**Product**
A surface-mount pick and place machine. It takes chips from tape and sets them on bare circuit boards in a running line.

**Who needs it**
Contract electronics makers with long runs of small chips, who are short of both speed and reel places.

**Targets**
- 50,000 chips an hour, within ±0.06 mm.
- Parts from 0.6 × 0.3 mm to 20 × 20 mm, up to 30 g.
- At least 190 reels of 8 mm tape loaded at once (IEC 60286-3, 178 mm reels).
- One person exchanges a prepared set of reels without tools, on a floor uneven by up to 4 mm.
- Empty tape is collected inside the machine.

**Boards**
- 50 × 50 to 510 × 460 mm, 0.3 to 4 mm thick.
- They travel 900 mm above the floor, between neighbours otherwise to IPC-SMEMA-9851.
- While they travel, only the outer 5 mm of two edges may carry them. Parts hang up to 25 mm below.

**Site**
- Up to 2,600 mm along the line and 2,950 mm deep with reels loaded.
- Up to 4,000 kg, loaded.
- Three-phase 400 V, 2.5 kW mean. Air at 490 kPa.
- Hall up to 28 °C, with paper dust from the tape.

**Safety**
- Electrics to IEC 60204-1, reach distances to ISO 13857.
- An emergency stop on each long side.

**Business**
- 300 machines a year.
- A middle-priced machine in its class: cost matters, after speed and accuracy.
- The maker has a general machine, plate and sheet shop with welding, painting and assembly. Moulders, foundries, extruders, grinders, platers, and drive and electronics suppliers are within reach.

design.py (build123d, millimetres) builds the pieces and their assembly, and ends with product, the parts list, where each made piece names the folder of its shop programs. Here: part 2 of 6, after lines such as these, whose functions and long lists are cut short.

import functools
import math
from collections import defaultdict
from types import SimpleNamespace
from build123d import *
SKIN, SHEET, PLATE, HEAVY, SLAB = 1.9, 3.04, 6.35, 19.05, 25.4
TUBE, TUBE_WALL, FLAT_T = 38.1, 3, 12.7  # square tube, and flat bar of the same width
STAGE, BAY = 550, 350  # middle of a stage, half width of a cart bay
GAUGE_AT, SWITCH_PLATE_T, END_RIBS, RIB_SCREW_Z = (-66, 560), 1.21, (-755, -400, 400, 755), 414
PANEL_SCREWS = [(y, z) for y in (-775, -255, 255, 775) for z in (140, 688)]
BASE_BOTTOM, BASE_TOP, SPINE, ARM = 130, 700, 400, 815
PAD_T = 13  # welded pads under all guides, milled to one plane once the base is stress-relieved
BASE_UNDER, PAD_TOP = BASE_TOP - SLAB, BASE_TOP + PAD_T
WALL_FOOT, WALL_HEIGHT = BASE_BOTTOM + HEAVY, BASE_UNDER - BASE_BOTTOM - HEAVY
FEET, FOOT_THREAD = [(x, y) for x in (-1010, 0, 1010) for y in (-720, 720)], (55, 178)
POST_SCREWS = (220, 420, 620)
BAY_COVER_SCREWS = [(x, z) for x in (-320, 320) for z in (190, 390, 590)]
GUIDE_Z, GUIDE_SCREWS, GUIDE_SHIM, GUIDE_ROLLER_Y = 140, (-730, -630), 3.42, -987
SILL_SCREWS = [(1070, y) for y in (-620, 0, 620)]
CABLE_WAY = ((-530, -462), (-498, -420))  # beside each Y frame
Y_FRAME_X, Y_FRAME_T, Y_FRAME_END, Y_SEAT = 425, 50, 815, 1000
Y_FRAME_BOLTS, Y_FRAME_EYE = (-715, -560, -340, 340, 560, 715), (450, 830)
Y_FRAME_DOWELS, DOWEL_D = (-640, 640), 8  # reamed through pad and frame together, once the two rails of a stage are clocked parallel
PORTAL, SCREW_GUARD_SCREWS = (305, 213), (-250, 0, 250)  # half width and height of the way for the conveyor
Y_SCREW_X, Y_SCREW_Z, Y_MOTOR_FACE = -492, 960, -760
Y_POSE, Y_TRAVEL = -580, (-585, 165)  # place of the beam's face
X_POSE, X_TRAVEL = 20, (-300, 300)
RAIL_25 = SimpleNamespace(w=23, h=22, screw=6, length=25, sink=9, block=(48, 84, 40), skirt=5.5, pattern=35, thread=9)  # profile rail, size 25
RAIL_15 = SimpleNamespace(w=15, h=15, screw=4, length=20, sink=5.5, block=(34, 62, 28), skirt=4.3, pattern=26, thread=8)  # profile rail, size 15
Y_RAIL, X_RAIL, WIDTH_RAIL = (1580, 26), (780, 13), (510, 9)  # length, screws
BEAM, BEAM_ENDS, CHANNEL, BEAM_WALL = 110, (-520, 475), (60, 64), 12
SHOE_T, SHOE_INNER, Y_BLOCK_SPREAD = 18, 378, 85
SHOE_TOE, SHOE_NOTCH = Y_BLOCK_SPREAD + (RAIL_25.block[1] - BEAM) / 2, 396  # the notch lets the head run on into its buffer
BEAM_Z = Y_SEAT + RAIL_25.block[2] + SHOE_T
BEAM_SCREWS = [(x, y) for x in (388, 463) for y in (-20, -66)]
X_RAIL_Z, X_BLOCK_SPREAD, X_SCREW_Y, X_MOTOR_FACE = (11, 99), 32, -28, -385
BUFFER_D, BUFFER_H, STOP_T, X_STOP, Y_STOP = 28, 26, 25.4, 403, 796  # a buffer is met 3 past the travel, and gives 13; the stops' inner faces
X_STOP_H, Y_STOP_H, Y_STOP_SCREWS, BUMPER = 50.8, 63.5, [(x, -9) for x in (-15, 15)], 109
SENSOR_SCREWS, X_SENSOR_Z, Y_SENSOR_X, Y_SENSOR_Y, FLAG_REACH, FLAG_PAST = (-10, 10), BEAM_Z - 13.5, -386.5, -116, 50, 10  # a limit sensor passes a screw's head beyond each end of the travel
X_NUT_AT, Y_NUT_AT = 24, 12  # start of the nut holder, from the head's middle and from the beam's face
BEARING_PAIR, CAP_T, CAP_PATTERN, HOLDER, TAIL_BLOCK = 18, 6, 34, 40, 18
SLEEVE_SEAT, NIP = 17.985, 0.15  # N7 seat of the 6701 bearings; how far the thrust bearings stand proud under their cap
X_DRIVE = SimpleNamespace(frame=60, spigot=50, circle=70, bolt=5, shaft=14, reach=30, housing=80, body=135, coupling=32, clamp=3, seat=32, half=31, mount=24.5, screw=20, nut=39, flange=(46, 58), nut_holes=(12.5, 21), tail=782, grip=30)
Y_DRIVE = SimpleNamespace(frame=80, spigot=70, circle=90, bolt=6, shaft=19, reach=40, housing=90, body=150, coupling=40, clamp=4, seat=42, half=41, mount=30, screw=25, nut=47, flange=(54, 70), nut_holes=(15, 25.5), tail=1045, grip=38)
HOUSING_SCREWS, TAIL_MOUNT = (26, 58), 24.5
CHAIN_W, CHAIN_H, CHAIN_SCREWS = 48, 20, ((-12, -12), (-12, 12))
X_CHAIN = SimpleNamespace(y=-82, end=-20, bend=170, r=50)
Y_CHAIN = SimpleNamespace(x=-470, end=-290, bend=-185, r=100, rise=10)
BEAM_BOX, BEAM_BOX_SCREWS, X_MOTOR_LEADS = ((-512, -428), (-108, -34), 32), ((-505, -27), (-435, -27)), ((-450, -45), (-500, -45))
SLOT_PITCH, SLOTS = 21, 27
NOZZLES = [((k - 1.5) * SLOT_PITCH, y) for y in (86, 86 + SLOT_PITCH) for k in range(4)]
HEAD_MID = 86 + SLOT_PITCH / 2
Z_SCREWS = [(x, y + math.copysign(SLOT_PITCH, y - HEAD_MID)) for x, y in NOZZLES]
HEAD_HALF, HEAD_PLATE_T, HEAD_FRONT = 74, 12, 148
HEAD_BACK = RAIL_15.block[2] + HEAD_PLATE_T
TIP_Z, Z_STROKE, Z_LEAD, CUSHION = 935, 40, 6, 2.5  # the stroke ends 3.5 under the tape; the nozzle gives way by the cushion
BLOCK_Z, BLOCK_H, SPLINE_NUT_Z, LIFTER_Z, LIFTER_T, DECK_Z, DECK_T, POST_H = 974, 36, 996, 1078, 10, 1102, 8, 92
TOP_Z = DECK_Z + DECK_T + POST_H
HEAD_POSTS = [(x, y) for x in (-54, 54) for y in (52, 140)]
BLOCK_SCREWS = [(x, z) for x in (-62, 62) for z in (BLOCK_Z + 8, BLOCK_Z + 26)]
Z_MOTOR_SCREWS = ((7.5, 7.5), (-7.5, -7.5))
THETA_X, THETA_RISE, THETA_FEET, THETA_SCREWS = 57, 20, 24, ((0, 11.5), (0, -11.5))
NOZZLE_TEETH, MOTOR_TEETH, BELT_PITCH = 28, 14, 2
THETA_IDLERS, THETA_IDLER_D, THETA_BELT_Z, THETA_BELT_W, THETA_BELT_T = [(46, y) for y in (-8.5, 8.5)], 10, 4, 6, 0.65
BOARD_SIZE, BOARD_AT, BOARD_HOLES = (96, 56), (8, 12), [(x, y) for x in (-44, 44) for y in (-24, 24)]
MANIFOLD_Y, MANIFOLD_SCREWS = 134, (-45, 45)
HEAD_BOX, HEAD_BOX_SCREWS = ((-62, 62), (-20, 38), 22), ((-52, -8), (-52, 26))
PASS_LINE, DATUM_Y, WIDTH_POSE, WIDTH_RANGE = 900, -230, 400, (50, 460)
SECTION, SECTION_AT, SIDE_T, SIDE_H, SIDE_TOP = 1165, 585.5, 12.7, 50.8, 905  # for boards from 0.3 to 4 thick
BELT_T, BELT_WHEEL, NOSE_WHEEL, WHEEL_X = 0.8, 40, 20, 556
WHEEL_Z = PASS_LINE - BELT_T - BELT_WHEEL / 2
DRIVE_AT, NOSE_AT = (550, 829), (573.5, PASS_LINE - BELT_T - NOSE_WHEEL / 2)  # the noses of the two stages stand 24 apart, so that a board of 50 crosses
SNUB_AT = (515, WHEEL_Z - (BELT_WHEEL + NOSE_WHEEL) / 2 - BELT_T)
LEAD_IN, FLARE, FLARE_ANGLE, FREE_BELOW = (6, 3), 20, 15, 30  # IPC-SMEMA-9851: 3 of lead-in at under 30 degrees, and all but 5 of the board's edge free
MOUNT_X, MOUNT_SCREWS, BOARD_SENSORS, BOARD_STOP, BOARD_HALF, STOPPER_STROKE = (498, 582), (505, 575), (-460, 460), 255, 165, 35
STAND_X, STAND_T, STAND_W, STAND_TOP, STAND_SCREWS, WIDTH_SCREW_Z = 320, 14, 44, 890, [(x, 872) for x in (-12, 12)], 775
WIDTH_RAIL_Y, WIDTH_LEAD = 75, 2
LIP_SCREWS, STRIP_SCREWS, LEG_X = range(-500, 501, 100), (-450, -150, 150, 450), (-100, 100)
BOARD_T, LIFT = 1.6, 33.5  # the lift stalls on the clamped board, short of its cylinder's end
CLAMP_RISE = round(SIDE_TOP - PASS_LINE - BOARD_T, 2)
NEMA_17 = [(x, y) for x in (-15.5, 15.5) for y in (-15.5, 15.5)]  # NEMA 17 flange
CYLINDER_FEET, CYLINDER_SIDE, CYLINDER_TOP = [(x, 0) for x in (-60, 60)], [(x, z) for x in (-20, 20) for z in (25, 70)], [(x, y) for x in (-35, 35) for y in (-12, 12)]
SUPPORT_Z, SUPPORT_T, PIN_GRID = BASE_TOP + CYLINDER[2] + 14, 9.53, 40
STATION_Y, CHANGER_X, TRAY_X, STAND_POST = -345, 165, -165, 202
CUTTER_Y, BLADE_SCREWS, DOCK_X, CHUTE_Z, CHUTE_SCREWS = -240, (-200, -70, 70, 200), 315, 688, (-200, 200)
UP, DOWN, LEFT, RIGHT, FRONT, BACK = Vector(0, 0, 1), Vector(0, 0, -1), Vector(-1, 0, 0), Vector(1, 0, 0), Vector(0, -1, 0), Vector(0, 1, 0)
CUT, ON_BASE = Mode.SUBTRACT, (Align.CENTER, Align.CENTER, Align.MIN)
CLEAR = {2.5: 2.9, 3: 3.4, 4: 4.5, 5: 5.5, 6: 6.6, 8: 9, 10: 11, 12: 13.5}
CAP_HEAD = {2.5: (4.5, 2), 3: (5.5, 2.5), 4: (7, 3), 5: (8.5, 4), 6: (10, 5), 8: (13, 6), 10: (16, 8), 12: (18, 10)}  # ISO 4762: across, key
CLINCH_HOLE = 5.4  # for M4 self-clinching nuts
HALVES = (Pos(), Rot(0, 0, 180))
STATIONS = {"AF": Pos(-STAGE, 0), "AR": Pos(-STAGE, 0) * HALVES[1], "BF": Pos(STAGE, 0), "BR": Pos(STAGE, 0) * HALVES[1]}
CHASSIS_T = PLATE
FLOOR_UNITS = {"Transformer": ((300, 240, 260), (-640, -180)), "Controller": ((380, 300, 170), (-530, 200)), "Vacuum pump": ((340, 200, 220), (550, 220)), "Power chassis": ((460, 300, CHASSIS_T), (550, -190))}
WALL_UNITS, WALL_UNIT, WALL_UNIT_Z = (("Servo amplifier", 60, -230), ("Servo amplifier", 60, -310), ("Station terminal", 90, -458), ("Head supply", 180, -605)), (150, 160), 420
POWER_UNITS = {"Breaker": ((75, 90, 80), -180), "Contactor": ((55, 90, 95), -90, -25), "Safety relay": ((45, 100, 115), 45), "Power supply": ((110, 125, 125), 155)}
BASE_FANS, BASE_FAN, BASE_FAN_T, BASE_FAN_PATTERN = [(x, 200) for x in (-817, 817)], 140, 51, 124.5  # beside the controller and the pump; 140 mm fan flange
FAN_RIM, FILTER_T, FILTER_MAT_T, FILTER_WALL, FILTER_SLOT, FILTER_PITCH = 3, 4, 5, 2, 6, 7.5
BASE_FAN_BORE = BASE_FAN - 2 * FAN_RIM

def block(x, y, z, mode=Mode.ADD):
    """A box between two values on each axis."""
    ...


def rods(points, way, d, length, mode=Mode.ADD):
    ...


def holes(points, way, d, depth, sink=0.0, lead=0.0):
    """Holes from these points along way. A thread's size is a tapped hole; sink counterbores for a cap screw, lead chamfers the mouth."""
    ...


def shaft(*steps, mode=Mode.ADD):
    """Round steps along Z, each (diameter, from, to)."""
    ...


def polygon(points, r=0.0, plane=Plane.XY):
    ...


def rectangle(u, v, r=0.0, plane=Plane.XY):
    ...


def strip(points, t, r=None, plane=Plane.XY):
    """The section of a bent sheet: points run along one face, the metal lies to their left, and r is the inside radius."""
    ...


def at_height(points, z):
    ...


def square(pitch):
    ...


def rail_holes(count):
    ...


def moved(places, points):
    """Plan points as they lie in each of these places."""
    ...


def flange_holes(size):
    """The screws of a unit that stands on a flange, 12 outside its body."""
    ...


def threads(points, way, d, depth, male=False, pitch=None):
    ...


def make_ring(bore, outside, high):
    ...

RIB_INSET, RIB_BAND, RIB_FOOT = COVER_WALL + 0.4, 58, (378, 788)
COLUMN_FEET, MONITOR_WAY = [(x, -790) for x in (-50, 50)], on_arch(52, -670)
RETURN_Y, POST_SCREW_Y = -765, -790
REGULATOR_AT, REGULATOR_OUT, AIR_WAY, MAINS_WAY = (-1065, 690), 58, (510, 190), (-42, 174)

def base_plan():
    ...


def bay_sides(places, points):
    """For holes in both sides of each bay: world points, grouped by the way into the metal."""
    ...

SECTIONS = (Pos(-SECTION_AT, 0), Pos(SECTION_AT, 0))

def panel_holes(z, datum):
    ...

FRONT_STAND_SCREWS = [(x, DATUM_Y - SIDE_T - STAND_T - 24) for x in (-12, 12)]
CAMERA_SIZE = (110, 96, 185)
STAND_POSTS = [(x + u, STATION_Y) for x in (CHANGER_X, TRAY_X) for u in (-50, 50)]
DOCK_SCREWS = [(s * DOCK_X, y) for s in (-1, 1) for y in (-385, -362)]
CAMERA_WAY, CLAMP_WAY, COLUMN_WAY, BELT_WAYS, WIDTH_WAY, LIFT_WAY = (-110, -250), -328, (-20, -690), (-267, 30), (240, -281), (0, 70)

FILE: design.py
def make_base_top():
    with BuildPart() as plate:
        extrude(base_plan(), SLAB, dir=DOWN)
        stations = STATIONS.values()
        holes(at_height(moved(stations, [(-Y_FRAME_X, y) for y in Y_FRAME_BOLTS]), 0), DOWN, CLEAR[12], SLAB)
        holes(at_height(moved(stations, [(-Y_FRAME_X, y) for y in Y_FRAME_DOWELS]), 0), DOWN, CLEAR[DOWEL_D], SLAB)
        holes(at_height(moved(stations, [(s * RIB_FOOT[0], -RIB_FOOT[1]) for s in (-1, 1)] + DOCK_SCREWS), 0), DOWN, 8, 22)
        holes(at_height(moved(stations, [(x, STATION_Y + y) for x, y in flange_holes(CAMERA_SIZE)]) + moved(stations, STAND_POSTS), 0), DOWN, 6, 20)
        holes(at_height(moved(HALVES, SILL_SCREWS + COLUMN_FEET), 0), DOWN, CLEAR[6], SLAB)
        holes(at_height(moved(SECTIONS, CYLINDER_FEET + [(s * STAND_X + x, y) for s in (-1, 1) for x, y in FRONT_STAND_SCREWS]), 0), DOWN, 6, 20)
        holes(at_height(moved(SECTIONS, [(s * STAND_X, WIDTH_RAIL_Y + y) for s in (-1, 1) for y in rail_holes(WIDTH_RAIL[1])]), 0), DOWN, 4, 14)
        holes(at_height(moved(stations, [(x, CUTTER_Y - z) for x, z in CYLINDER_SIDE]), -SLAB), UP, 6, 18)
        ways = moved(stations, [CAMERA_WAY]) + moved(HALVES, [COLUMN_WAY]) + moved(SECTIONS, [LIFT_WAY, WIDTH_WAY, (-WIDTH_WAY[0], WIDTH_WAY[1])])
        holes(at_height(ways + [(s * (SECTION_AT - DRIVE_AT[0]), y) for s in (-1, 1) for y in BELT_WAYS], 0), DOWN, 44, SLAB)  # cable ways
        holes(at_height(moved(stations, [(s * DOCK_X, CLAMP_WAY) for s in (-1, 1)]), 0), DOWN, 14, SLAB)
        for place in (*stations, *(STATIONS[tag] * Pos(0, -sum(CABLE_WAY[1])) for tag in ("AF", "BR"))):
            extrude(place * rectangle(*CABLE_WAY, 10), SLAB, dir=DOWN, mode=CUT)
        for side in (-1, 1):
            holes([(s * STAGE + x, side * SPINE, CHUTE_Z - BASE_TOP) for s in (-1, 1) for x in CHUTE_SCREWS], FRONT * side, 5, 15)
        panel_holes(PANEL_SCREWS[1][1], BASE_TOP)
        for way, points in bay_sides(stations, [(y, CHUTE_Z - BASE_TOP) for y in DOCK_RAIL_SCREWS]):
            holes(points, RIGHT * way, 8, 22)
    return plate.part


FRAME_PAD, WIDTH_PAD = (57.15, PORTAL[0] - 5, Y_FRAME_END - 5), (44.45, -305, 331)  # width and ends


def make_frame_pad():
    wide, *ends = FRAME_PAD
    with BuildPart() as pad:
        block((-wide / 2, wide / 2), ends, (0, PAD_T))
        holes([(0, y, 0) for y in Y_FRAME_BOLTS if y > 0], UP, CLEAR[12], PAD_T)
        holes([(0, Y_FRAME_DOWELS[1], 0)], UP, DOWEL_D, PAD_T)
    return pad.part


def make_width_pad():
    wide, *ends = WIDTH_PAD
    with BuildPart() as pad:
        block((-wide / 2, wide / 2), ends, (0, PAD_T))
        holes(at_height(FRONT_STAND_SCREWS, 0), UP, 6, PAD_T)
        holes([(0, WIDTH_RAIL_Y + y, 0) for y in rail_holes(WIDTH_RAIL[1])], UP, 4, PAD_T)
    return pad.part


WALL_LUGS = [s * (WALL_UNIT[1] / 2 + 20) for s in (-1, 1)]


def make_bay_wall():
    with BuildPart() as wall:
        block((-HEAVY / 2, HEAVY / 2), (-ARM, ARM), (0, WALL_HEIGHT))
        extrude(rectangle((-170, 170), (50, WALL_HEIGHT - 50), 40, Plane.YZ), HEAVY, both=True, mode=CUT)
        holes([(-HEAVY / 2, y, WALL_UNIT_Z + v - WALL_FOOT) for *_, y in WALL_UNITS for v in WALL_LUGS], RIGHT, 5, HEAVY)
        holes([(HEAVY / 2, s * POST_SCREW_Y, z - WALL_FOOT) for s in (-1, 1) for z in POST_SCREWS], LEFT, 5, HEAVY)
    return wall.part


def make_spine_wall():
    with BuildPart() as wall:
        block((-BAY, BAY), (0, HEAVY), (0, WALL_HEIGHT))
        extrude(rectangle((-290, 290), (25, 420), 30, Plane.XZ), -HEAVY, mode=CUT)
        block((-335, 335), (0, HEAVY), (WALL_HEIGHT - 55, WALL_HEIGHT), CUT)  # the cutter's blade passes here
        holes([(x, 0, z - WALL_FOOT) for x, z in BAY_COVER_SCREWS], BACK, 5, HEAVY)
    return wall.part


def make_base_rib(width, tapped=False):
    with BuildPart() as rib:
        block((-width / 2, width / 2), (-HEAVY / 2, HEAVY / 2), (0, WALL_HEIGHT))
        extrude(rectangle((40 - width / 2, width / 2 - 40), (80, WALL_HEIGHT - 80), 30, Plane.XZ), HEAVY, both=True, mode=CUT)
        if tapped:
            holes([(width / 2, 0, RIB_SCREW_Z - WALL_FOOT)], LEFT, 5, 16)
    return rib.part


def make_foot():
    with BuildPart() as foot:
        revolve(polygon([(0, 0), (79, 0), (80, 1), (80, 12), (78, 14), (24, 22), (24, 39), (23, 40), (0, 40)], plane=Plane.XZ), Axis.Z)
        shaft((18, 18, 32), (14.5, 32, 40), mode=CUT)
    return foot.part


def make_foot_stud():
    """It swivels in the foot, and is turned by its hexagon."""
    with BuildPart() as stud:
        shaft((17.9, 18, 31.9), (14, 31.9, 41), (20, *FOOT_THREAD))
        with BuildSketch(Plane.XY.offset(41)):
            RegularPolygon(12, 6, major_radius=False)
        extrude(amount=FOOT_THREAD[0] - 41)
    return stud.part


def make_bay_cover():
    with BuildPart() as cover:
        extrude(rectangle((-338, 338), (160, 618), 4, Plane.XZ), SKIN)
        holes([(x, 0, z) for x, z in BAY_COVER_SCREWS], FRONT, CLEAR[5], SKIN)
        with BuildSketch(Plane.XZ):
            with Locations([(s * 262, z) for s in (-1, 1) for z in range(200, 301, 20)]):
                SlotOverall(40, 6)  # air for the electrics
        extrude(amount=SKIN, mode=CUT)
    return cover.part


DUCT_T, DUCT = 1.21, (180, 663, 175, 285, 105)  # bottom, top, half widths there, depth
DEFLECTOR = (420, 45)  # where it leaves the bay cover, and how far out it ends: 22 inside the bin's rim


def duct_section(inset):
    low, high, narrow, wide, _ = DUCT
    side = inset * math.hypot(1, (wide - narrow) / (high - low))
    return polygon([(side - narrow, low), (narrow - side, low), (wide - side, high), (side - wide, high)], plane=Plane.XZ)


def make_waste_duct():
    """Leads the cut tape from the cutter into the cart's bin."""
    with BuildPart() as duct:
        for inset, mode in ((0, Mode.ADD), (DUCT_T, CUT)):
            with BuildPart(mode=mode) as room:
                extrude(duct_section(inset), DUCT[4] - inset, dir=FRONT)
                fillet([e for e in room.faces().sort_by(Axis.Y)[0].edges() if abs(e.center().X) > 1], 2 * DUCT_T - inset)
    return duct.part


def make_duct_deflector():
    """The duct's sloping back wall."""
    knee, out = DEFLECTOR
    with BuildPart() as deflector:
        extrude(strip([(-out, DUCT[0] + 1), (0, knee), (0, knee + 25)], DUCT_T, plane=Plane.YZ), DUCT[3], both=True)
        extrude(duct_section(DUCT_T + 0.3), DUCT[4], dir=FRONT, mode=Mode.INTERSECT)
    return deflector.part


def make_guide_bar():
    with BuildPart() as bar:
        block((-HEAVY / 2, HEAVY / 2), (-995, -590), (-TUBE / 2, TUBE / 2))
        holes([(-HEAVY / 2, y, 0) for y in GUIDE_SCREWS], RIGHT, 8, HEAVY, sink=9)
        holes([(0, GUIDE_ROLLER_Y, -TUBE / 2)], UP, 8, TUBE)
    return bar.part


def make_guide_shim():
    with BuildPart() as shim:
        extrude(rectangle((-755, -605), (-10, 18), 2, Plane.YZ), GUIDE_SHIM / 2, both=True)
        holes([(-GUIDE_SHIM / 2, y, 0) for y in GUIDE_SCREWS], RIGHT, CLEAR[8], GUIDE_SHIM)
    return shim.part


def make_roller(wide):
    with BuildPart() as roller:
        shaft((8, -14, 0), (14, 0, wide + 3), (ROLLER_D, 1, wide + 1))
    return roller.part


# Electrics
def make_wall_unit(w):
    """It hangs on a wall by two lugs, with fins at its side and rows of keyed plugs above and below."""
    d, h = WALL_UNIT
    with BuildPart() as unit:
        block((-w / 2, w / 2), (-h / 2, h / 2), (0, d))
        block((-15, 15), (-h / 2 - 28, h / 2 + 28), (0, 3))
        holes([(0, v, 0) for v in WALL_LUGS], UP, CLEAR[5], 3)
        with Locations([(-w / 2, 0, z) for z in range(15, 100, 12)]):
            Box(14, h, 6, mode=CUT)
        with Locations([(x, 0, 40) for x in range(15 - w // 2, w // 2, 30)]):
            Box(14, h + 24, d - 42, align=ON_BASE)
    return unit.part


def flange(size, t=4):
    block((-size[0] / 2 - 24, size[0] / 2 + 24), (-size[1] / 2, size[1] / 2), (0, t))


def make_transformer():
    w, d, h = size = FLOOR_UNITS["Transformer"][0]
    with BuildPart() as unit:
        flange(size)
        block((-w / 2, w / 2), (-45, 45), (0, h))
        with BuildSketch(Plane.XY.offset(50)):
            with GridLocations(w / 3, 0, 3, 1):
                RectangleRounded(w / 3 - 8, d - 70, 25)
        extrude(amount=h - 100)
        holes(at_height(flange_holes(size), 0), UP, CLEAR[8], 4)
    return unit.part


def make_controller():
    w, d, h = size = FLOOR_UNITS["Controller"][0]
    with BuildPart() as unit:
        flange(size)
        block((-w / 2, w / 2), (-d / 2, d / 2), (0, h))
        with Locations([(x, d / 2, h / 2) for x in range(-160, 161, 32)]):
            Box(26, 6, h - 40, mode=CUT)
        holes(at_height(flange_holes(size), 0), UP, CLEAR[8], 4)
    return unit.part


def make_vacuum_pump():
    w, d, h = size = FLOOR_UNITS["Vacuum pump"][0]
    with BuildPart() as unit:
        flange(size)
        block((-w / 2 + 20, w / 2 - 20), (-55, 55), (0, 50))
        rods([(-w / 2, 0, 105)], RIGHT, 150, w / 2)
        rods([(0, 0, 105)], RIGHT, 180, w / 2)
        block((40, 130), (-40, 40), (150, h))
        holes(at_height(flange_holes(size), 0), UP, CLEAR[8], 4)
    return unit.part


def power_unit_holes(size):
    return [(0, s * (size[1] / 2 + 8)) for s in (-1, 1)]


def make_power_chassis():
    w, d, _ = size = FLOOR_UNITS["Power chassis"][0]
    with BuildPart() as chassis:
        extrude(rectangle((-w / 2 - 28, w / 2 + 28), (-d / 2, d / 2), 5), CHASSIS_T)
        holes(at_height(flange_holes(size), 0), UP, CLEAR[8], CHASSIS_T)
        holes([(x, y, 0) for unit, *places in POWER_UNITS.values() for x in places for _, y in power_unit_holes(unit)], UP, 4, CHASSIS_T)
    return chassis.part


def make_power_unit(size):
    w, d, h = size
    with BuildPart() as unit:
        block((-w / 2, w / 2), (-d / 2, d / 2), (0, 0.7 * h))
        block((-w / 2, w / 2), (-d / 4, d / 4), (0, h))
        block((-10, 10), (-d / 2 - 15, d / 2 + 15), (0, 3))
        holes(at_height(power_unit_holes(size), 0), UP, CLEAR[4], 3)
    return unit.part


def filter_grille(z, t):
    with BuildSketch(Plane.XY.offset(z)) as slots:
        with GridLocations(FILTER_PITCH, 0, int(BASE_FAN_BORE / FILTER_PITCH), 1):
            Rectangle(FILTER_SLOT, BASE_FAN_BORE)
        Circle(BASE_FAN_BORE / 2, mode=Mode.INTERSECT)
    extrude(slots.sketch, t, mode=CUT)


def make_filter_guard():
    half = BASE_FAN / 2 + FILTER_WALL
    with BuildPart() as guard:
        extrude(rectangle((-half, half), (-half, half), 6), FILTER_T)
        filter_grille(0, FILTER_T)
        holes(at_height(square(BASE_FAN_PATTERN), 0), UP, CLEAR[4], FILTER_T)
    return guard.part


def make_filter_cap():
    """It holds the mat on the guard, and is pulled off by hand to wash it."""
    with BuildPart() as cap:
        shaft((BASE_FAN + 2 * FILTER_WALL, 0, FILTER_MAT_T + FILTER_WALL))
        holes([(0, 0, 0)], UP, BASE_FAN, FILTER_MAT_T)
        filter_grille(FILTER_MAT_T, FILTER_WALL)
    return cap.part


def make_regulator():
    with BuildPart() as unit:
        block((-55, 12), (-32, 32), (-14, -11))
        block((-12, 12), (-32, 32), (-14, 0))
        block((-REGULATOR_OUT - 20, 20 - REGULATOR_OUT), (-25, 25), (-30, 10))
        rods([(-REGULATOR_OUT, 0, -30)], DOWN, 38, 40)
        rods([(-REGULATOR_OUT, 0, 10)], UP, 28, 32)
        rods([(-REGULATOR_OUT, 25, -10)], BACK, 36, 16)  # gauge
        holes([(0, y, 0) for y in (-20, 20)], DOWN, CLEAR[6], 14)
    return unit.part


# Gantries. A drive's pieces lie along Z from the motor's face, with their seat toward -Y
Y_TAIL = Y_MOTOR_FACE + Y_DRIVE.tail + TAIL_BLOCK / 2


def flags(travel):
    return travel[0] - FLAG_PAST, travel[1] + FLAG_PAST


def make_y_frame():
    """A portal over the conveyor, ground on top, bottom and sides."""
    high, side = Y_SEAT - PAD_TOP, -Y_FRAME_T / 2
    with BuildPart() as frame:
        block((side, -side), (-Y_FRAME_END, Y_FRAME_END), (0, high))
        extrude(rectangle((-PORTAL[0], PORTAL[0]), (-50, PORTAL[1]), 25, Plane.YZ), Y_FRAME_T, both=True, mode=CUT)
        holes([(0, y, PORTAL[1]) for y in SCREW_GUARD_SCREWS], UP, 5, 15)
        for way in (-1, 1):
            holes([(side, way * Y_FRAME_EYE[0], Y_FRAME_EYE[1] - PAD_TOP)], RIGHT, 110, Y_FRAME_T)
        holes([(0, y, high) for y in rail_holes(Y_RAIL[1])], DOWN, 6, 17)
        holes([(x, s * (Y_STOP - y), high) for s in (-1, 1) for x, y in Y_STOP_SCREWS], DOWN, 10, 23)
        holes([(0, y, 0) for y in Y_FRAME_DOWELS], UP, DOWEL_D, 22)
        holes([(-side, y + Y_SENSOR_Y, BEAM_Z - SHOE_T - FLAG_REACH - PAD_TOP) for y in flags(Y_TRAVEL)], LEFT, 6, 17)
        holes([(0, y, 0) for y in Y_FRAME_BOLTS], UP, 12, 28)
        holes([(side, Y_MOTOR_FACE + y, Y_SCREW_Z - PAD_TOP + s * Y_DRIVE.mount) for y in HOUSING_SCREWS for s in (-1, 1)], RIGHT, 6, 17)
        holes([(side, Y_TAIL, Y_SCREW_Z - PAD_TOP + s * TAIL_MOUNT) for s in (-1, 1)], RIGHT, 5, 15)
    return frame.part


def make_screw_guard():
    """A trough under and beside the Y screw, which shuts it off from the board opening. It ends at the screw's tail block."""
    under, inside = PAD_TOP + PORTAL[1], PORTAL[0] - 30
    with BuildPart() as guard:
        extrude(strip([(20, under), (-113, under), (-113, 1010)], SKIN, plane=Plane.XZ.offset(-inside)), inside + 400, dir=FRONT)
        block((-Y_FRAME_T / 2 - 1, 20), (-400, -inside), (under - SKIN, under), CUT)
        holes([(0, y, under) for y in SCREW_GUARD_SCREWS], DOWN, CLEAR[5], SKIN)
    return guard.part


def rail_section(size, play=0.0):
    w, h = size.w / 2 + play, size.h + play
    side = [(w, -play), (w, 0.4 * size.h), (w - 0.1 * size.w, 0.5 * size.h), (w - 0.1 * size.w, 0.65 * size.h), (w, 0.75 * size.h), (w, h)]
    return polygon(side + [(-x, z) for x, z in side[::-1]], plane=Plane.XZ)


def make_rail(size, length, count):
    with BuildPart() as rail:
        extrude(rail_section(size), length / 2, both=True)
        holes([(0, y, size.h) for y in rail_holes(count)], DOWN, size.screw, size.h, sink=size.sink)
    return rail.part


def block_threads(size):
    return threads(at_height(square(size.pattern), size.block[2]), DOWN, size.screw, size.thread)


def make_rail_block(size):
    w, length, h = size.block
    with BuildPart() as carriage:
        block((-w / 2, w / 2), (-0.34 * length, 0.34 * length), (size.skirt, h))
        block((0.5 - w / 2, w / 2 - 0.5), (-length / 2, length / 2), (size.skirt, h - 1))  # end caps and wipers
        extrude(rail_section(size, 0.03), length, both=True, mode=CUT)
        holes(at_height(square(size.pattern), h), DOWN, size.screw, size.thread)
    return carriage.part


def make_y_stop():
    with BuildPart() as stop:
        block((-24, 24), (-STOP_T, 0), (0, Y_STOP_H))
        holes(at_height(Y_STOP_SCREWS, Y_STOP_H), DOWN, CLEAR[10], Y_STOP_H)
        holes([(0, 0, BEAM_Z - Y_SEAT - SHOE_T / 2)], FRONT, 8, STOP_T)
    return stop.part


def make_x_stop():
    """Bridges the beam's channel, and holds a buffer in line with the head plate."""
    with BuildPart() as stop:
        block((-STOP_T / 2, STOP_T / 2), (0, X_STOP_H), (0, BEAM))
        block((-STOP_T / 2, STOP_T / 2), (0, 4), ((BEAM - CHANNEL[1]) / 2, (BEAM + CHANNEL[1]) / 2), CUT)  # clears the X motor
        holes([(0, X_STOP_H, z) for z in X_RAIL_Z], FRONT, CLEAR[8], X_STOP_H)
        holes([(-STOP_T / 2, HEAD_BACK - HEAD_PLATE_T / 2, BEAM / 2)], RIGHT, 8, STOP_T)
    return stop.part


def make_buffer():
    with BuildPart() as buffer:
        shaft((BUFFER_D, 0, BUFFER_H))
        fillet(buffer.edges().filter_by(GeomType.CIRCLE), 5)
        shaft((8, -12, 0))
    return buffer.part


def make_limit_sensor():
    """It senses sideways, at its free end."""
    with BuildPart() as sensor:
        block((-16, 16), (-6, 6), (0, 4))
        block((-5, 5), (-6, 6), (0, FLAG_REACH + 5))
        holes([(x, 0, 0) for x in SENSOR_SCREWS], UP, CLEAR[4], 4)
    return sensor.part


def motor_holes(drive):
    return square(round(drive.circle / math.sqrt(2), 1))


def make_motor_housing(drive):
    """Centres the motor on the ball screw's fixed bearings."""
    top = drive.housing - NIP
    with BuildPart() as housing:
        extrude(rectangle((-drive.half, drive.half), (-drive.seat, drive.half), 2), top)
        holes([(0, 0, 0)], UP, drive.spigot, 4, lead=0.5)
        holes([(0, 0, 0)], UP, drive.coupling + 6, drive.reach + 25)
        holes([(0, 0, top)], DOWN, 32, BEARING_PAIR - NIP, lead=0.5)
        holes([(0, 0, 0)], UP, 27, drive.housing)
        holes(at_height(motor_holes(drive), 0), UP, drive.bolt, 16)
        holes(at_height(square(CAP_PATTERN), top), DOWN, 4, 13)
        holes([(s * drive.mount, drive.half, z) for s in (-1, 1) for z in HOUSING_SCREWS], FRONT, drive.bolt, drive.half + drive.seat, sink=drive.half + drive.seat - drive.grip)
        holes(coupling_screws(drive, drive.half), FRONT, 7, drive.half)  # the key's ways to the coupling's screws
    return housing.part


def make_bearing_cap():
    with BuildPart() as cap:
        extrude(rectangle((-22, 22), (-22, 22), 5), CAP_T)
        holes([(0, 0, 0)], UP, 27, CAP_T)
        holes(at_height(square(CAP_PATTERN), 0), UP, CLEAR[4], CAP_T)
    return cap.part


def make_bearing_ring(bore, outside, wide, outer):
    race = (bore + outside) / 2
    return make_ring(race + 0.1, outside, wide) if outer else make_ring(bore, race, wide)


def make_tail_block(drive):
    with BuildPart() as tail:
        extrude(rectangle((-31, 31), (-drive.seat, 22), 2), TAIL_BLOCK)
        holes([(0, 0, 0)], UP, 32, 14, lead=0.5)  # H7: the bearing floats, 1 short of the shoulder, as the screw warms
        holes([(0, 0, 0)], UP, 27, TAIL_BLOCK)
        holes([(s * TAIL_MOUNT, 22, TAIL_BLOCK / 2) for s in (-1, 1)], FRONT, 5, 22 + drive.seat, sink=22 + drive.seat - 30)
    return tail.part


def nut_holes(drive):
    return [(x * drive.nut_holes[0], y * drive.nut_holes[1]) for x in (-1, 1) for y in (-1, 1)]


X_HOLDER_SCREWS, Y_HOLDER_SCREWS = [(u, z) for u in (-8, 8) for z in (8, 20)], [(u, z) for u in (-22, 22) for z in (9, 31)]


def make_x_nut_holder():
    reach = RAIL_15.block[2] - X_SCREW_Y
    with BuildPart() as holder:
        extrude(rectangle((-25, 25), (-29, reach), 2), HOLDER)
        holes([(0, 0, HOLDER)], DOWN, X_DRIVE.nut, HOLDER, lead=0.5)
        holes(at_height(nut_holes(X_DRIVE), HOLDER), DOWN, 5, 15)
        holes([(u, reach, z) for u, z in X_HOLDER_SCREWS], FRONT, 5, 14)
    return holder.part


def make_y_nut_holder():
    reach = BEAM_Z - SHOE_T - Y_SCREW_Z
    with BuildPart() as holder:
        extrude(rectangle((-reach, 30), (-35, 35), 2), HOLDER)
        holes([(0, 0, HOLDER)], DOWN, Y_DRIVE.nut, HOLDER, lead=0.5)
        holes(at_height(nut_holes(Y_DRIVE), HOLDER), DOWN, 6, 17)
        holes([(-reach, u, z) for u, z in Y_HOLDER_SCREWS], RIGHT, 6, 17)
    return holder.part


def make_ball_screw(drive):
    seat, collar = drive.reach + 20, drive.housing + CAP_T + 2
    with BuildPart() as screw:
        shaft((12, drive.reach + 2, seat), (15, seat, drive.housing), (20, drive.housing, collar), (drive.screw, collar, drive.tail - 4), (20, drive.tail - 4, drive.tail + 4), (15.01, drive.tail + 4, drive.tail + 15))
    return screw.part


def screw_end(drive):
    return threads([(0, 0, drive.reach + 20)], UP, 15, 12, True, 1)


def make_ball_nut(drive):
    with BuildPart() as nut:
        with BuildSketch(Plane.XY.offset(HOLDER)):
            Circle(drive.flange[1] / 2)
            Rectangle(drive.flange[0], drive.flange[1], mode=Mode.INTERSECT)
        extrude(amount=10)
        shaft((drive.nut - 0.03, -4, HOLDER))
        holes([(0, 0, -4)], UP, drive.screw + 0.1, HOLDER + 14)
        holes(at_height(nut_holes(drive), HOLDER), UP, CLEAR[drive.bolt], 10)
    return nut.part


def coupling_screws(drive, y):
    return [((drive.coupling + drive.shaft) / 4, y, drive.reach + z) for z in (-8.5, 10.5)]


def make_coupling(drive):
    low, high = drive.reach - 16, drive.reach + 18
    with BuildPart() as coupling:
        shaft((drive.coupling, low, low + 13), (drive.coupling - 6, low, high), (drive.coupling, high - 13, high))
        holes([(0, 0, low)], UP, drive.shaft, 17)
        holes([(0, 0, low)], UP, 12, high - low)
        block((0, drive.coupling), (-0.6, 0.6), (low, high), CUT)
        holes(coupling_screws(drive, -0.6), FRONT, drive.clamp, drive.coupling)
        holes(coupling_screws(drive, 0), BACK, CLEAR[drive.clamp], 3)
        holes(coupling_screws(drive, 3), BACK, CAP_HEAD[drive.clamp][0] + 0.5, drive.coupling)
    return coupling.part


def make_servo(drive):
    half = drive.frame / 2
    with BuildPart() as motor:
        extrude(rectangle((-half, half), (-half, half), 3), -8)
        with BuildSketch(Plane.XY.offset(-8)):
            RectangleRounded(drive.frame, drive.frame, 3)
            with Locations(motor_holes(drive)):
                Circle(drive.bolt + 2.5, mode=CUT)
        extrude(amount=36 - drive.body)
        shaft((drive.spigot - 0.03, 0, 3), (drive.frame - 10, -drive.body, 28 - drive.body))  # spigot and encoder
        holes(at_height(motor_holes(drive), 0), DOWN, CLEAR[drive.bolt], 8)
        holes([(0, 0, 3)], DOWN, drive.shaft + 0.1, 22)
        holes([(0, 0, -19)], DOWN, 0.55 * drive.frame + 1, drive.body - 56)
    return motor.part


def make_servo_rotor(drive):
    with BuildPart() as rotor:
        shaft((drive.shaft, -20, drive.reach), (0.55 * drive.frame, 37.1 - drive.body, -19.1))
    return rotor.part


def shoe_block_screws(side):
    return [(side * Y_FRAME_X + u, -BEAM / 2 + s * Y_BLOCK_SPREAD + v) for s in (-1, 1) for u, v in square(RAIL_25.pattern)]


def make_shoe(side):
    """Joins an end of the beam to its two Y blocks; the drive shoe also carries the Y nut."""
    with BuildPart() as shoe:
        outer, heel = BEAM_ENDS[1] if side > 0 else 35 - Y_SCREW_X, -BEAM - SHOE_TOE
        plan = [(SHOE_INNER, heel), (outer, heel), (outer, SHOE_TOE), (SHOE_NOTCH, SHOE_TOE), (SHOE_NOTCH, 0), (SHOE_INNER, 0)]
        extrude(polygon([(side * x, y) for x, y in plan], 7.5), SHOE_T, dir=DOWN)
        holes(at_height(shoe_block_screws(side), 0), DOWN, 6, SHOE_T, sink=6)
        holes([(side * x, y, 0) for x, y in BEAM_SCREWS], DOWN, CLEAR[8], SHOE_T)
        holes([(side * Y_FRAME_X, SHOE_TOE, -SHOE_T / 2)], FRONT, 8, 21)
        if side < 0:
            holes([(Y_SENSOR_X, Y_SENSOR_Y + y, 0) for y in SENSOR_SCREWS], DOWN, 4, SHOE_T)
            holes([(Y_SCREW_X + u, Y_NUT_AT + z, 0) for u, z in Y_HOLDER_SCREWS], DOWN, 6, SHOE_T, sink=9)
    return shoe.part


def beam_section(stock=0.0, plane=Plane.XY):
    """A closed box behind an open channel, in which the X screw lies."""
    with BuildSketch(plane) as section:
        add(rectangle((-BEAM, stock), (0, BEAM), 1))
        add(rectangle((-CHANNEL[0], 10), ((BEAM - CHANNEL[1]) / 2, (BEAM + CHANNEL[1]) / 2), 0.8), mode=CUT)
        add(rectangle((BEAM_WALL - BEAM, -CHANNEL[0] - BEAM_WALL), (BEAM_WALL, BEAM - BEAM_WALL), 4), mode=CUT)
    return section.sketch


X_TAIL = X_MOTOR_FACE + X_DRIVE.tail + TAIL_BLOCK / 2


def make_x_beam():
    with BuildPart() as beam:
        extrude(beam_section(0.6, Plane.YZ.offset(BEAM_ENDS[0])), BEAM_ENDS[1] - BEAM_ENDS[0], dir=RIGHT)
        block(BEAM_ENDS, (0, 1), (0, BEAM), CUT)  # rail seats
        holes([(x, 0, z) for x in rail_holes(X_RAIL[1]) for z in X_RAIL_Z], FRONT, 4, 14)
        holes([(s * (X_STOP + STOP_T / 2), 0, z) for s in (-1, 1) for z in X_RAIL_Z], FRONT, 8, 25)
        holes([(x, RAIL_15.block[2] - FLAG_REACH, 0) for x in flags(X_TRAVEL)], UP, 6, 17)
        holes([(s * x, y, 0) for s in (-1, 1) for x, y in BEAM_SCREWS], UP, 8, 18)
        seats = [(X_MOTOR_FACE + x, X_DRIVE.mount) for x in HOUSING_SCREWS] + [(X_TAIL, TAIL_MOUNT)]
        holes([(x, -CHANNEL[0], BEAM / 2 + s * z) for x, z in seats for s in (-1, 1)], FRONT, 5, BEAM_WALL)
        holes([(X_CHAIN.end + x, X_CHAIN.y + y, BEAM) for x, y in CHAIN_SCREWS] + [(Y_CHAIN.x + y, x, BEAM) for x, y in CHAIN_SCREWS], DOWN, 4, BEAM_WALL)
        holes(at_height(BEAM_BOX_SCREWS, BEAM), DOWN, 4, BEAM_WALL)
        holes(at_height(X_MOTOR_LEADS, BEAM), DOWN, 11, (BEAM - CHANNEL[1]) / 2)
    return beam.part


def make_chain_bracket(hole):
    with BuildPart() as bracket:
        block((-22, 16), (-CHAIN_W / 2 - 3, CHAIN_W / 2 + 3), (0, CHAIN_H))
        block((-22, 16), (-CHAIN_W / 2, CHAIN_W / 2), (3, CHAIN_H), CUT)
        block((0, 16), (-CHAIN_W / 2, CHAIN_W / 2), (0, 3), CUT)
        holes(at_height(CHAIN_SCREWS, 0), UP, hole, 3)
    return bracket.part


def make_beam_box():
    x, y, high = BEAM_BOX
    with BuildPart() as box:
        extrude(rectangle(x, y, 3), high)
        block(x, (y[1] - 3, y[1] + 12), (0, 3))
        holes(at_height(BEAM_BOX_SCREWS, 0), UP, CLEAR[4], 3)
    return box.part


# Heads. Their pieces keep the head's x and y; z starts at each piece's underside
PLATE_TOP, POST_D = BEAM_Z + X_RAIL_Z[1] + 18, 11.112

def x_block_screws():
    return [(s * X_BLOCK_SPREAD + u, BEAM_Z + z + v) for s in (-1, 1) for z in X_RAIL_Z for u, v in square(RAIL_15.pattern)]


def x_holder_screws():
    return [(X_NUT_AT + z, BEAM_Z + BEAM / 2 + u) for u, z in X_HOLDER_SCREWS]


def make_head_plate():
    with BuildPart() as plate:
        extrude(rectangle((-HEAD_HALF, HEAD_HALF), (0, PLATE_TOP - BLOCK_Z), 5, Plane.XZ), HEAD_PLATE_T, dir=FRONT)
        holes([(x, 0, z - BLOCK_Z) for x, z in x_block_screws()], FRONT, 4, HEAD_PLATE_T, sink=6)
        holes([(x, 0, z - BLOCK_Z) for x, z in x_holder_screws()], FRONT, 5, HEAD_PLATE_T, sink=6)
        holes([(x, 0, z - BLOCK_Z) for x, z in BLOCK_SCREWS], FRONT, CLEAR[5], HEAD_PLATE_T)
        holes([(x, 0, X_SENSOR_Z - BLOCK_Z) for x in SENSOR_SCREWS], FRONT, 4, HEAD_PLATE_T)
        extrude(rectangle((-48, 48), (10, 62), 10, Plane.XZ), HEAD_PLATE_T, dir=FRONT, mode=CUT)
    return plate.part


CAMERA_SCREWS = [(x, BLOCK_Z + 18) for x in (-22, 22)]


def make_head_block():
    """Eight pairs of bearing seats at the feeders' pitch."""
    with BuildPart() as body:
        extrude(rectangle((-HEAD_HALF, HEAD_HALF), (HEAD_BACK, HEAD_FRONT), 4), BLOCK_H)
        holes(at_height(NOZZLES, 0), UP, 16.5, BLOCK_H)
        holes(at_height(NOZZLES, 0), UP, SLEEVE_SEAT, 4, lead=0.3)
        holes(at_height(NOZZLES, BLOCK_H), DOWN, SLEEVE_SEAT, 4, lead=0.3)
        holes(at_height(Z_SCREWS, BLOCK_H), DOWN, SPRING.outer + 0.5, SPRING_SEAT)
        holes([(s * x, HEAD_MID + y, BLOCK_H) for s in (-1, 1) for x, y in THETA_IDLERS], DOWN, 3, 10)
        holes(at_height(HEAD_POSTS, 0), UP, 4, BLOCK_H, sink=BLOCK_H - 10)
        holes([(s * THETA_X, HEAD_MID + t * THETA_FEET, BLOCK_H) for s in (-1, 1) for t in (-1, 1)], DOWN, 4, 14)
        holes([(x, HEAD_BACK, z - BLOCK_Z) for x, z in BLOCK_SCREWS], BACK, 5, 14)
        holes([(x, HEAD_FRONT, z - BLOCK_Z) for x, z in CAMERA_SCREWS], FRONT, 4, 13)
    return body.part


def make_top_post():
    with BuildPart() as post:
        with BuildSketch():
            RegularPolygon(4, 6, major_radius=False)
        extrude(amount=POST_H)
        shaft((4, -16, 0))
        holes([(0, 0, POST_H)], DOWN, 4, 14)
    return post.part


def make_motor_deck():
    with BuildPart() as deck:
        extrude(rectangle((-62, 62), (HEAD_BACK + 2, HEAD_FRONT), 5), DECK_T)
        holes(at_height(Z_SCREWS, DECK_T), DOWN, 15, DECK_T, lead=0.3)
        holes([(x + u, y + v, 0) for x, y in Z_SCREWS for u, v in Z_MOTOR_SCREWS], UP, CLEAR[2.5], DECK_T)
        holes(at_height(NOZZLES, DECK_T), DOWN, 9, DECK_T, lead=0.5)  # vacuum tubes
        holes([(s * 53, HEAD_MID, 0) for s in (-1, 1)], UP, 9, DECK_T)  # theta motors' leads
        holes(at_height(HEAD_POSTS, 0), UP, CLEAR[4], DECK_T)
    return deck.part


CHAIN_TOP = BEAM_Z + BEAM + 2 * X_CHAIN.r + CHAIN_H


def make_head_top():
    """Carries the valves and their board, and rises behind to the X chain's end."""
    with BuildPart() as top:
        extrude(strip([(X_CHAIN.y - CHAIN_W / 2, CHAIN_TOP - TOP_Z), (-42, CHAIN_TOP - TOP_Z), (-42, 0), (HEAD_FRONT, 0)], SHEET, 4, Plane.YZ), 62, both=True)
        for x in ((-62, X_CHAIN.end - 22), (X_CHAIN.end + 12, 62)):
            block(x, (-120, -22), (0, 200), CUT)
        extrude(rectangle((-44, 44), (60, 118), 6), SHEET, mode=CUT)
        holes(at_height(HEAD_BOX_SCREWS, 0), UP, CLEAR[4], SHEET)
        holes(at_height(HEAD_POSTS, 0), UP, CLEAR[4], SHEET)
        holes([(x, MANIFOLD_Y, 0) for x in MANIFOLD_SCREWS], UP, CLINCH_HOLE, SHEET)
        holes([(BOARD_AT[0] + x, BOARD_AT[1] + y, 0) for x, y in BOARD_HOLES], UP, 3, SHEET)
        holes([(X_CHAIN.end + x, X_CHAIN.y + y, CHAIN_TOP - TOP_Z) for x, y in CHAIN_SCREWS], UP, CLEAR[4], SHEET)
    return top.part


def make_head_box():
    x, y, high = HEAD_BOX
    with BuildPart() as box:
        extrude(rectangle(x, y, 3), high, dir=DOWN)
        holes(at_height(HEAD_BOX_SCREWS, 0), DOWN, 4, 9)
        holes([(BOARD_AT[0] + u, BOARD_AT[1] + v, 0) for u, v in BOARD_HOLES], DOWN, 4.5, 3)
    return box.part


def make_valve_board():
    with BuildPart() as board:
        with BuildSketch():
            RectangleRounded(*BOARD_SIZE, 2)
            with Locations(BOARD_HOLES):
                Circle(1.6, mode=CUT)
        extrude(amount=1.6)
    return board.part


VALVES = [(k - 3.5) * 10 for k in range(8)]


def make_manifold():
    with BuildPart() as manifold:
        block((-49.5, 49.5), (-9, 9), (0, 5))
        block((-40.5, 40.5), (-12, 10), (0, 14))
        with Locations([(x, 0, 14) for x in VALVES]):
            Box(9.5, 18, 16, align=ON_BASE)
        holes([(x, 0, 0) for x in MANIFOLD_SCREWS], UP, CLEAR[4], 5)
    return manifold.part


def make_board_camera():
    with BuildPart() as camera:
        block((-28, 28), (0, 4), (8, 28))
        block((-15, 15), (0, 30), (0, 75))
        rods([(0, 16, 0)], DOWN, 20, 10)
        rods([(0, 16, -10)], DOWN, 30, 10)
        holes([(0, 16, -20)], UP, 14, 8)
        holes([(x, 0, z - BLOCK_Z) for x, z in CAMERA_SCREWS], BACK, CLEAR[4], 4)
    return camera.part


PULLEY_H = 12


def make_sleeve():
    with BuildPart() as sleeve:
        shaft((14.5, -2.5, 0), (12.01, 0, BLOCK_H + PULLEY_H))  # k5 for the bearings
        chamfer(sleeve.edges().sort_by(Axis.Z)[-1], 0.3)
        holes([(0, 0, -2.5)], UP, 10, BLOCK_H + PULLEY_H + 2.5)
    return sleeve.part


def pitch_radius(teeth):
    return teeth * BELT_PITCH / (2 * math.pi)


def make_pulley(teeth, bore):
    """The flange keeps the belt on the teeth. A nozzle pulley's bore ends in a shoulder, on which sleeve and spline nut stop."""
    r, seat = pitch_radius(teeth) - 0.254, THETA_BELT_Z - 0.2
    with BuildPart() as pulley:
        with BuildSketch(Plane.XY.offset(seat)):
            Circle(r)
            with PolarLocations(r, teeth):
                RegularPolygon(0.75, 3, rotation=180, mode=CUT)
        extrude(amount=PULLEY_H + 1 - seat)
        shaft((min(14.5, round(2 * r)), 0, seat), (round(2 * r + 2.2, 1), seat - 1, seat))
        holes([(0, 0, 0)], UP, bore, PULLEY_H)
        holes([(0, 0, 0)], UP, min(bore, 7), PULLEY_H + 1)
    return pulley.part


def belt_outline(wheels, grow):
    """The outline round wheels (x, y, r) that are listed anticlockwise. A wheel on the belt's back has a negative radius, to the belt's inner face."""
    circles, ends = [(Vector(x, y), r + grow) for x, y, r in wheels], []
    for (a, ra), (b, rb) in zip(circles, circles[1:] + circles[:1]):
        way, lean = (b - a).normalized(), (ra - rb) / (b - a).length
        out = way * lean - UP.cross(way) * math.sqrt(1 - lean * lean)
        ends.append((a + out * ra, b + out * rb, out))
    with BuildSketch() as outline:
        with BuildLine():
            for (start, end, out), after in zip(ends, ends[1:] + ends[:1]):
                Line(start, end)
                TangentArc(end, after[0], tangent=UP.cross(out))
        make_face()
    return outline.sketch


def make_theta_belt():
    """Two idlers draw it in before the pinion, so that six teeth or more mesh on every pulley."""
    big, small, half = pitch_radius(NOZZLE_TEETH) - 0.254, pitch_radius(MOTOR_TEETH) - 0.254, SLOT_PITCH / 2
    first, second = ((x, y, -THETA_IDLER_D / 2 - THETA_BELT_T - 0.01) for x, y in THETA_IDLERS)
    wheels = [(half, half, big), (half, -half, big), (3 * half, -half, big), first, (THETA_X, 0, small), second, (3 * half, half, big)]
    with BuildPart() as belt:
        extrude(belt_outline(wheels, THETA_BELT_T), THETA_BELT_W, dir=UP)
        extrude(belt_outline(wheels, 0.01), THETA_BELT_W, dir=UP, mode=CUT)
    return belt.part


def make_theta_idler(wheel):
    low, high = THETA_BELT_Z, THETA_BELT_Z + THETA_BELT_W
    with BuildPart() as idler:
        if wheel:
            shaft((THETA_IDLER_D, low, high))
            holes([(0, 0, low)], UP, 4.06, THETA_BELT_W)
        else:
            shaft((3, -6, 0), (6, 0, low - 0.05), (4, 0, high + 1), (6, high + 0.05, high + 2))
            with BuildSketch(Plane.XY.offset(high + 2)):
                RegularPolygon(1, 6, major_radius=False)
            extrude(amount=-1.5, mode=CUT)
    return idler.part


def make_theta_bracket():
    """A bridge over the belt; its wide screw holes let it slide to tension the belt."""
    with BuildPart() as bracket:
        extrude(rectangle((-30, 30), (0, THETA_RISE), 1, Plane.YZ), 13, both=True)
        extrude(rectangle((-18, 18), (-10, THETA_RISE - 5), 5, Plane.YZ), 13, both=True, mode=CUT)
        holes([(0, 0, THETA_RISE)], DOWN, 14, 5)
        holes(at_height(THETA_SCREWS, THETA_RISE), DOWN, CLEAR[2.5], 5)
        holes([(0, s * THETA_FEET, THETA_RISE) for s in (-1, 1)], DOWN, 5.2, THETA_RISE)
    return bracket.part


def make_small_servo(side, length, spigot, bore, screws):
    with BuildPart() as motor:
        extrude(rectangle((-min(side, 25) / 2, min(side, 25) / 2), (-side / 2, side / 2), 1), length - 16)
        shaft((side - 4, length - 16, length), (spigot - 0.03, -2, 0))
        holes([(0, 0, -2)], UP, bore + 0.1, 10)
        holes([(0, 0, 8)], UP, 11, length - 28)
        holes(at_height(screws, 0), UP, 2.5, 7)
    return motor.part


def make_small_rotor(length, d, reach):
    with BuildPart() as rotor:
        shaft((d, -reach, 9), (10.4, 8.1, length - 20.1))
    return rotor.part


def make_z_nut():
    with BuildPart() as nut:
        shaft((10, 0, LIFTER_T), (14, LIFTER_T, LIFTER_T + 10))
        holes([(0, 0, 0)], UP, 6.1, LIFTER_T + 10)
    return nut.part


def make_lifter():
    """Links a Z nut to the rotary joint on its spline shaft. The spigot seats the return spring."""
    with BuildPart() as lifter:
        with BuildSketch():
            with Locations((0, SLOT_PITCH / 2)):
                SlotCenterToCenter(SLOT_PITCH, 19, rotation=90)
        extrude(amount=LIFTER_T)
        rods([(0, SLOT_PITCH, 0)], DOWN, 15, SPRING_SPIGOT)
        holes([(0, 0, 0)], UP, 12, LIFTER_T, lead=0.3)
        holes([(0, SLOT_PITCH, LIFTER_T)], DOWN, 10, LIFTER_T + SPRING_SPIGOT)
    return lifter.part


def make_rotary_joint():
    with BuildPart() as joint:
        shaft((11.97, 0, 13), (4, 13, 19))
        holes([(0, 0, 0)], UP, 7.1, 4)
        holes([(0, 0, 4)], UP, 9.1, 5)
        holes([(0, 0, 0)], UP, 2, 19)
    return joint.part


def make_rotary_hub():
    with BuildPart() as hub:
        with BuildSketch(Plane.XY.offset(-6)):
            RegularPolygon(4, 6, major_radius=False)
        extrude(amount=5.7)
        shaft((7, -0.3, 4.05), (9, 4.05, 8.95))
        holes([(0, 0, -6)], UP, 5, 9)
        holes([(0, 0, 0)], UP, 2, 9)
    return hub.part


SHAFT_Z, SPLINE_NUT_H, SPRING_SEAT, SPRING_SPIGOT = (958, LIFTER_Z + 3), 26, 4, 3
HOLDER_TOP, COLLAR_Z, KEY_Z, KEY_D, KEY_TIP = 977, 987, 963, 2, 1.7


def spline_section(d, play=0.0):
    with BuildSketch() as section:
        Circle(d / 2 + play)
        with Locations((-d / 2, 0), (d / 2, 0)):
            Circle(0.6 - play, mode=CUT)
    return section.sketch


def make_spline_shaft():
    """The nozzle holder slides on the journal under the collar. Its pin runs in the closed keyway, whose ends stop it."""
    length, collar = SHAFT_Z[1] - SHAFT_Z[0], COLLAR_Z - SHAFT_Z[0]
    with BuildPart() as spline:
        extrude(spline_section(5).moved(Pos(0, 0, collar)), length - collar - 9)
        shaft((4.97, 0, collar), (8, collar, collar + 4), (5, length - 9, length))
        for side in (-1, 1):
            block((side * 3.5, side * 5), (-4, 4), (collar, collar + 4), CUT)  # spanner flats
        with BuildSketch(Plane.XZ.offset(KEY_TIP - 0.1)):
            with Locations((0, KEY_Z + CUSHION / 2 - SHAFT_Z[0])):
                SlotCenterToCenter(CUSHION, KEY_D + 0.03, rotation=90)
        extrude(amount=2, mode=CUT)
        holes([(0, 0, 0)], UP, 2, length)
    return spline.part


def make_spline_nut():
    with BuildPart() as nut:
        shaft((9.97, 0, SPLINE_NUT_H))
        extrude(spline_section(5, 0.02), SPLINE_NUT_H, mode=CUT)
    return nut.part


SPRING_Z = BLOCK_Z + BLOCK_H - SPRING_SEAT
SPRING = SimpleNamespace(wire=1.1, outer=17.5, coils=14, free=86, fitted=LIFTER_Z - SPRING_Z)  # 3.4 to 13 N; lifts the nozzle when the power fails, and is too stout to buckle
CUSHION_SPRING = SimpleNamespace(wire=0.4, outer=6.4, coils=5, free=18.5, fitted=COLLAR_Z - HOLDER_TOP)  # 2.1 to 2.7 N: the placing force, and more than the vacuum lifts the holder with
NOZZLE_DISC, NOZZLE_H, NOZZLE_GROOVE = 10, 12, (3.4, 4.97, 15.5, 17)  # root, land, from, to
# Below the disc: the outline, and the bores with their ends. The wide mouth holds 1.5 N, for parts to 30 g; the fine nozzle's ceramic tip takes chips from 0.6 x 0.3 to 1.6 x 0.8
CERAMIC_D, CERAMIC_H = 2, 7.5
MEDIUM_TIP = ([(0.8, 0), (0.8, 2), (2.5, 8), (2.5, NOZZLE_DISC)], [(0.9, 0, 6), (2, 6, 20)])
WIDE_TIP = ([(3, 0), (3, NOZZLE_DISC)], [(5, 0, 3), (1.5, 3, 6), (2, 6, 20)])
FINE_TIP = ([(1.6, 4), (2.5, 8), (2.5, NOZZLE_DISC)], [(CERAMIC_D, 4, CERAMIC_H), (1.2, CERAMIC_H, 10), (2, 10, 20)])


def make_spring(spring):
    return make_ring(spring.outer - 2 * spring.wire, spring.outer, spring.fitted)


def make_nozzle_holder():
    foot = TIP_Z + NOZZLE_H
    with BuildPart() as holder:
        shaft((9, 0, HOLDER_TOP - foot))
        chamfer(holder.edges().filter_by(GeomType.CIRCLE), 0.4)
        holes([(0, 0, 0)], UP, 5, HOLDER_TOP - foot, lead=0.4)
        holes([(0, 0, KEY_Z - foot)], FRONT, KEY_D, 5)
    return holder.part


def make_nozzle(tip, bores):
    """The tip, the dark disc that the camera sees the part against, and the shank, whose O-ring seals it and holds it in the holder."""
    root, land, low, high = NOZZLE_GROOVE
    shank = [(land / 2, NOZZLE_H), (land / 2, low), (root / 2, low), (root / 2, high), (land / 2, high), (land / 2, 19.5), (2.2, 20), (0, 20)]
    with BuildPart() as nozzle:
        revolve(polygon([(0, tip[0][1]), *tip, (7, NOZZLE_DISC), (7, NOZZLE_H), *shank], plane=Plane.XZ), Axis.Z)
        shaft(*bores, mode=CUT)
    return nozzle.part


def make_ceramic_tip():
    r = CERAMIC_D / 2 - 0.015
    with BuildPart() as tip:
        revolve(polygon([(0.1, 0), (0.2, 0), (0.2, 0.8), (r, 3.5), (r, CERAMIC_H), (0.5, CERAMIC_H), (0.5, 3.5), (0.1, 1)], plane=Plane.XZ), Axis.Z)
    return tip.part


def make_o_ring(bore, cord):
    with BuildPart() as ring:
        Torus((bore + cord) / 2, cord / 2)
    return ring.part


# Conveyor: one section a stage
SIDE_Z = SIDE_TOP - SIDE_H


def make_conveyor_rail(end):
    """Its inner face, at y = 0, guides the board's edge. The nose wheel and the motor sit at this end, the large idler at the other."""
    half, (long, deep) = SECTION / 2, LEAD_IN
    with BuildPart() as rail:
        extrude(polygon([(-half, -SIDE_T), (half, -SIDE_T), (half, -deep), (half - long, 0), (long - half, 0), (-half, -deep)]), SIDE_H)
        holes([(-end * WHEEL_X, 0, WHEEL_Z - SIDE_Z), (end * NOSE_AT[0], 0, NOSE_AT[1] - SIDE_Z)], FRONT, 5, SIDE_T)
        holes([(s * STAND_X + x, 0, z - SIDE_Z) for s in (-1, 1) for x, z in STAND_SCREWS], FRONT, 5, SIDE_T)
        with BuildSketch(Plane.XZ):
            with Locations([(x, STRIP_Z + STRIP_PLAY / 2 - SIDE_Z) for x in STRIP_SCREWS]):
                SlotCenterToCenter(STRIP_PLAY - 0.1, 5.1, rotation=90)
        extrude(amount=SIDE_T, mode=CUT)
        holes([(x, -SIDE_T / 2, SIDE_H) for x in LIP_SCREWS], DOWN, 4, 12)
        holes([(end * x, -SIDE_T / 2, 0) for x in MOUNT_SCREWS], UP, 5, 14)
        holes([(x + u, -SIDE_T / 2, 0) for x in (*BOARD_SENSORS, STOPPER_X) for u in SENSOR_SCREWS], UP, 4, 12)
    return rail.part


def make_motor_mount():
    """Hangs under the rail's end, with the belt motor on one face and the snub wheel on the other."""
    with BuildPart() as mount:
        block(MOUNT_X, (-SIDE_T / 2, SIDE_T / 2), (-SIDE_H, 0))
        x, z = DRIVE_AT[0], DRIVE_AT[1] - SIDE_Z
        holes([(x, SIDE_T / 2, z)], FRONT, 22.5, SIDE_T)
        for way in (FRONT, BACK):
            holes([(x + u, -way.Y * SIDE_T / 2, z + v) for u, v in NEMA_17], way, 3, SIDE_T, sink=MOTOR_SINK)
        holes([(SNUB_AT[0], SIDE_T / 2, SNUB_AT[1] - SIDE_Z)], FRONT, 5, SIDE_T)
        holes([(x, 0, 0) for x in MOUNT_SCREWS], DOWN, CLEAR[5], SIDE_H)
    return mount.part


STRIP_Z, STRIP_GAP, STOPPER_X, MOTOR_SINK = PASS_LINE - BELT_T - TUBE / 2, 0.1, BOARD_STOP + 3, 3.3
STRIP_T, STRIP_PLAY, LEG_T, LEG_SCREWS, LEG_Z = 4.763, 5, 7.938, (-5, 5), PASS_LINE - FREE_BELOW - 4.5 - STRIP_Z


def make_belt_strip():
    """Carries the belt, and hangs on shoulder screws in the rail's slots: lifted by its legs, it presses belt and board against the lip."""
    with BuildPart() as belt_strip:
        block((25 - WHEEL_X, NOSE_AT[0] - 22), (-STRIP_T / 2, STRIP_T / 2), (-TUBE / 2, TUBE / 2))
        holes([(x, -STRIP_T / 2, 0) for x in STRIP_SCREWS] + [(x + u, -STRIP_T / 2, LEG_Z) for x in LEG_X for u in LEG_SCREWS], BACK, 4, STRIP_T)
    return belt_strip.part


def make_clamp_leg():
    with BuildPart() as leg:
        block((-HEAVY / 2, HEAVY / 2), (0, LEG_T), (SUPPORT_Z + SUPPORT_T + LIFT - CLAMP_RISE - STRIP_Z, PASS_LINE - FREE_BELOW - STRIP_Z))
        holes([(u, 0, LEG_Z) for u in LEG_SCREWS], BACK, CLEAR[4], LEG_T)
    return leg.part


def make_board_lip():
    """Its ends flare up, to lead a bowed board in."""
    half, rise = SECTION / 2, FLARE * math.tan(math.radians(FLARE_ANGLE))
    with BuildPart() as lip:
        extrude(strip([(-half, rise), (FLARE - half, 0), (half - FLARE, 0), (half, rise)], SHEET, plane=Plane.XZ.offset(SIDE_T)), SIDE_T + 3, dir=BACK)
        holes([(x, -SIDE_T / 2, 0) for x in LIP_SCREWS], UP, CLEAR[4], SHEET)
    return lip.part


def make_board_belt():
    wheels = [(-WHEEL_X, WHEEL_Z, BELT_WHEEL / 2), (*SNUB_AT, -NOSE_WHEEL / 2 - BELT_T - 0.01), (*DRIVE_AT, BELT_WHEEL / 2), (*NOSE_AT, NOSE_WHEEL / 2)]
    with BuildPart() as belt:
        extrude(belt_outline(wheels, BELT_T), 2, both=True)
        extrude(belt_outline(wheels, 0.01), 2, both=True, mode=CUT)
    return belt.part


WHEEL_FLANGE, WHEEL_SCREW = BELT_WHEEL + 1.2, 8.3  # the flange stays under the belt's top


def make_belt_wheel():
    with BuildPart() as wheel:
        shaft((BELT_WHEEL, 0, 4.5), (WHEEL_FLANGE, 4.5, 5.3), (14, 5.3, 11.5))
        holes([(0, 0, 0)], UP, 5, 11.5, lead=0.3)
        holes([(0, 7, WHEEL_SCREW)], FRONT, 3, 7)
    return wheel.part


def make_idler_stud():
    with BuildPart() as stud:
        shaft((5, -10, 0), (10, 0, 0.25), (8, 0, 3.6), (10, 3.55, 5))
        with BuildSketch(Plane.XY.offset(5)):
            RegularPolygon(1.5, 6, major_radius=False)
        extrude(amount=-3, mode=CUT)
    return stud.part


def make_idler_wheel(d):
    with BuildPart() as wheel:
        shaft((d, 0.3, 4.55), (d + 1.2, 4.55, 5))
        shaft((8.1, 0, 5), (10.5, 3.5, 5), mode=CUT)
    return wheel.part


def make_stepper(d):
    with BuildPart() as motor:
        block((-21, 21), (-21, 21), (-48, 0))
        chamfer(motor.edges().filter_by(Axis.Z), 3)
        shaft((22, 0, 2))
        holes([(0, 0, 2)], DOWN, d + 0.1, 10)
        holes([(0, 0, -8)], DOWN, 22.4, 28)
        holes(at_height(NEMA_17, 0), DOWN, 3, 6)
    return motor.part


STEPPER_THREADS = threads(at_height(NEMA_17, 0), DOWN, 3, 5.5)


def make_stepper_rotor(d, reach, flat=False):
    with BuildPart() as rotor:
        shaft((d, -9, reach), (22, -35.9, -8.1))
        if flat:
            block((-d, d), (d / 2 - 0.5, d), (reach - 15, reach), CUT)
    return rotor.part


WIDTH_NUT_SCREWS = ((-12, 0), (12, 0))
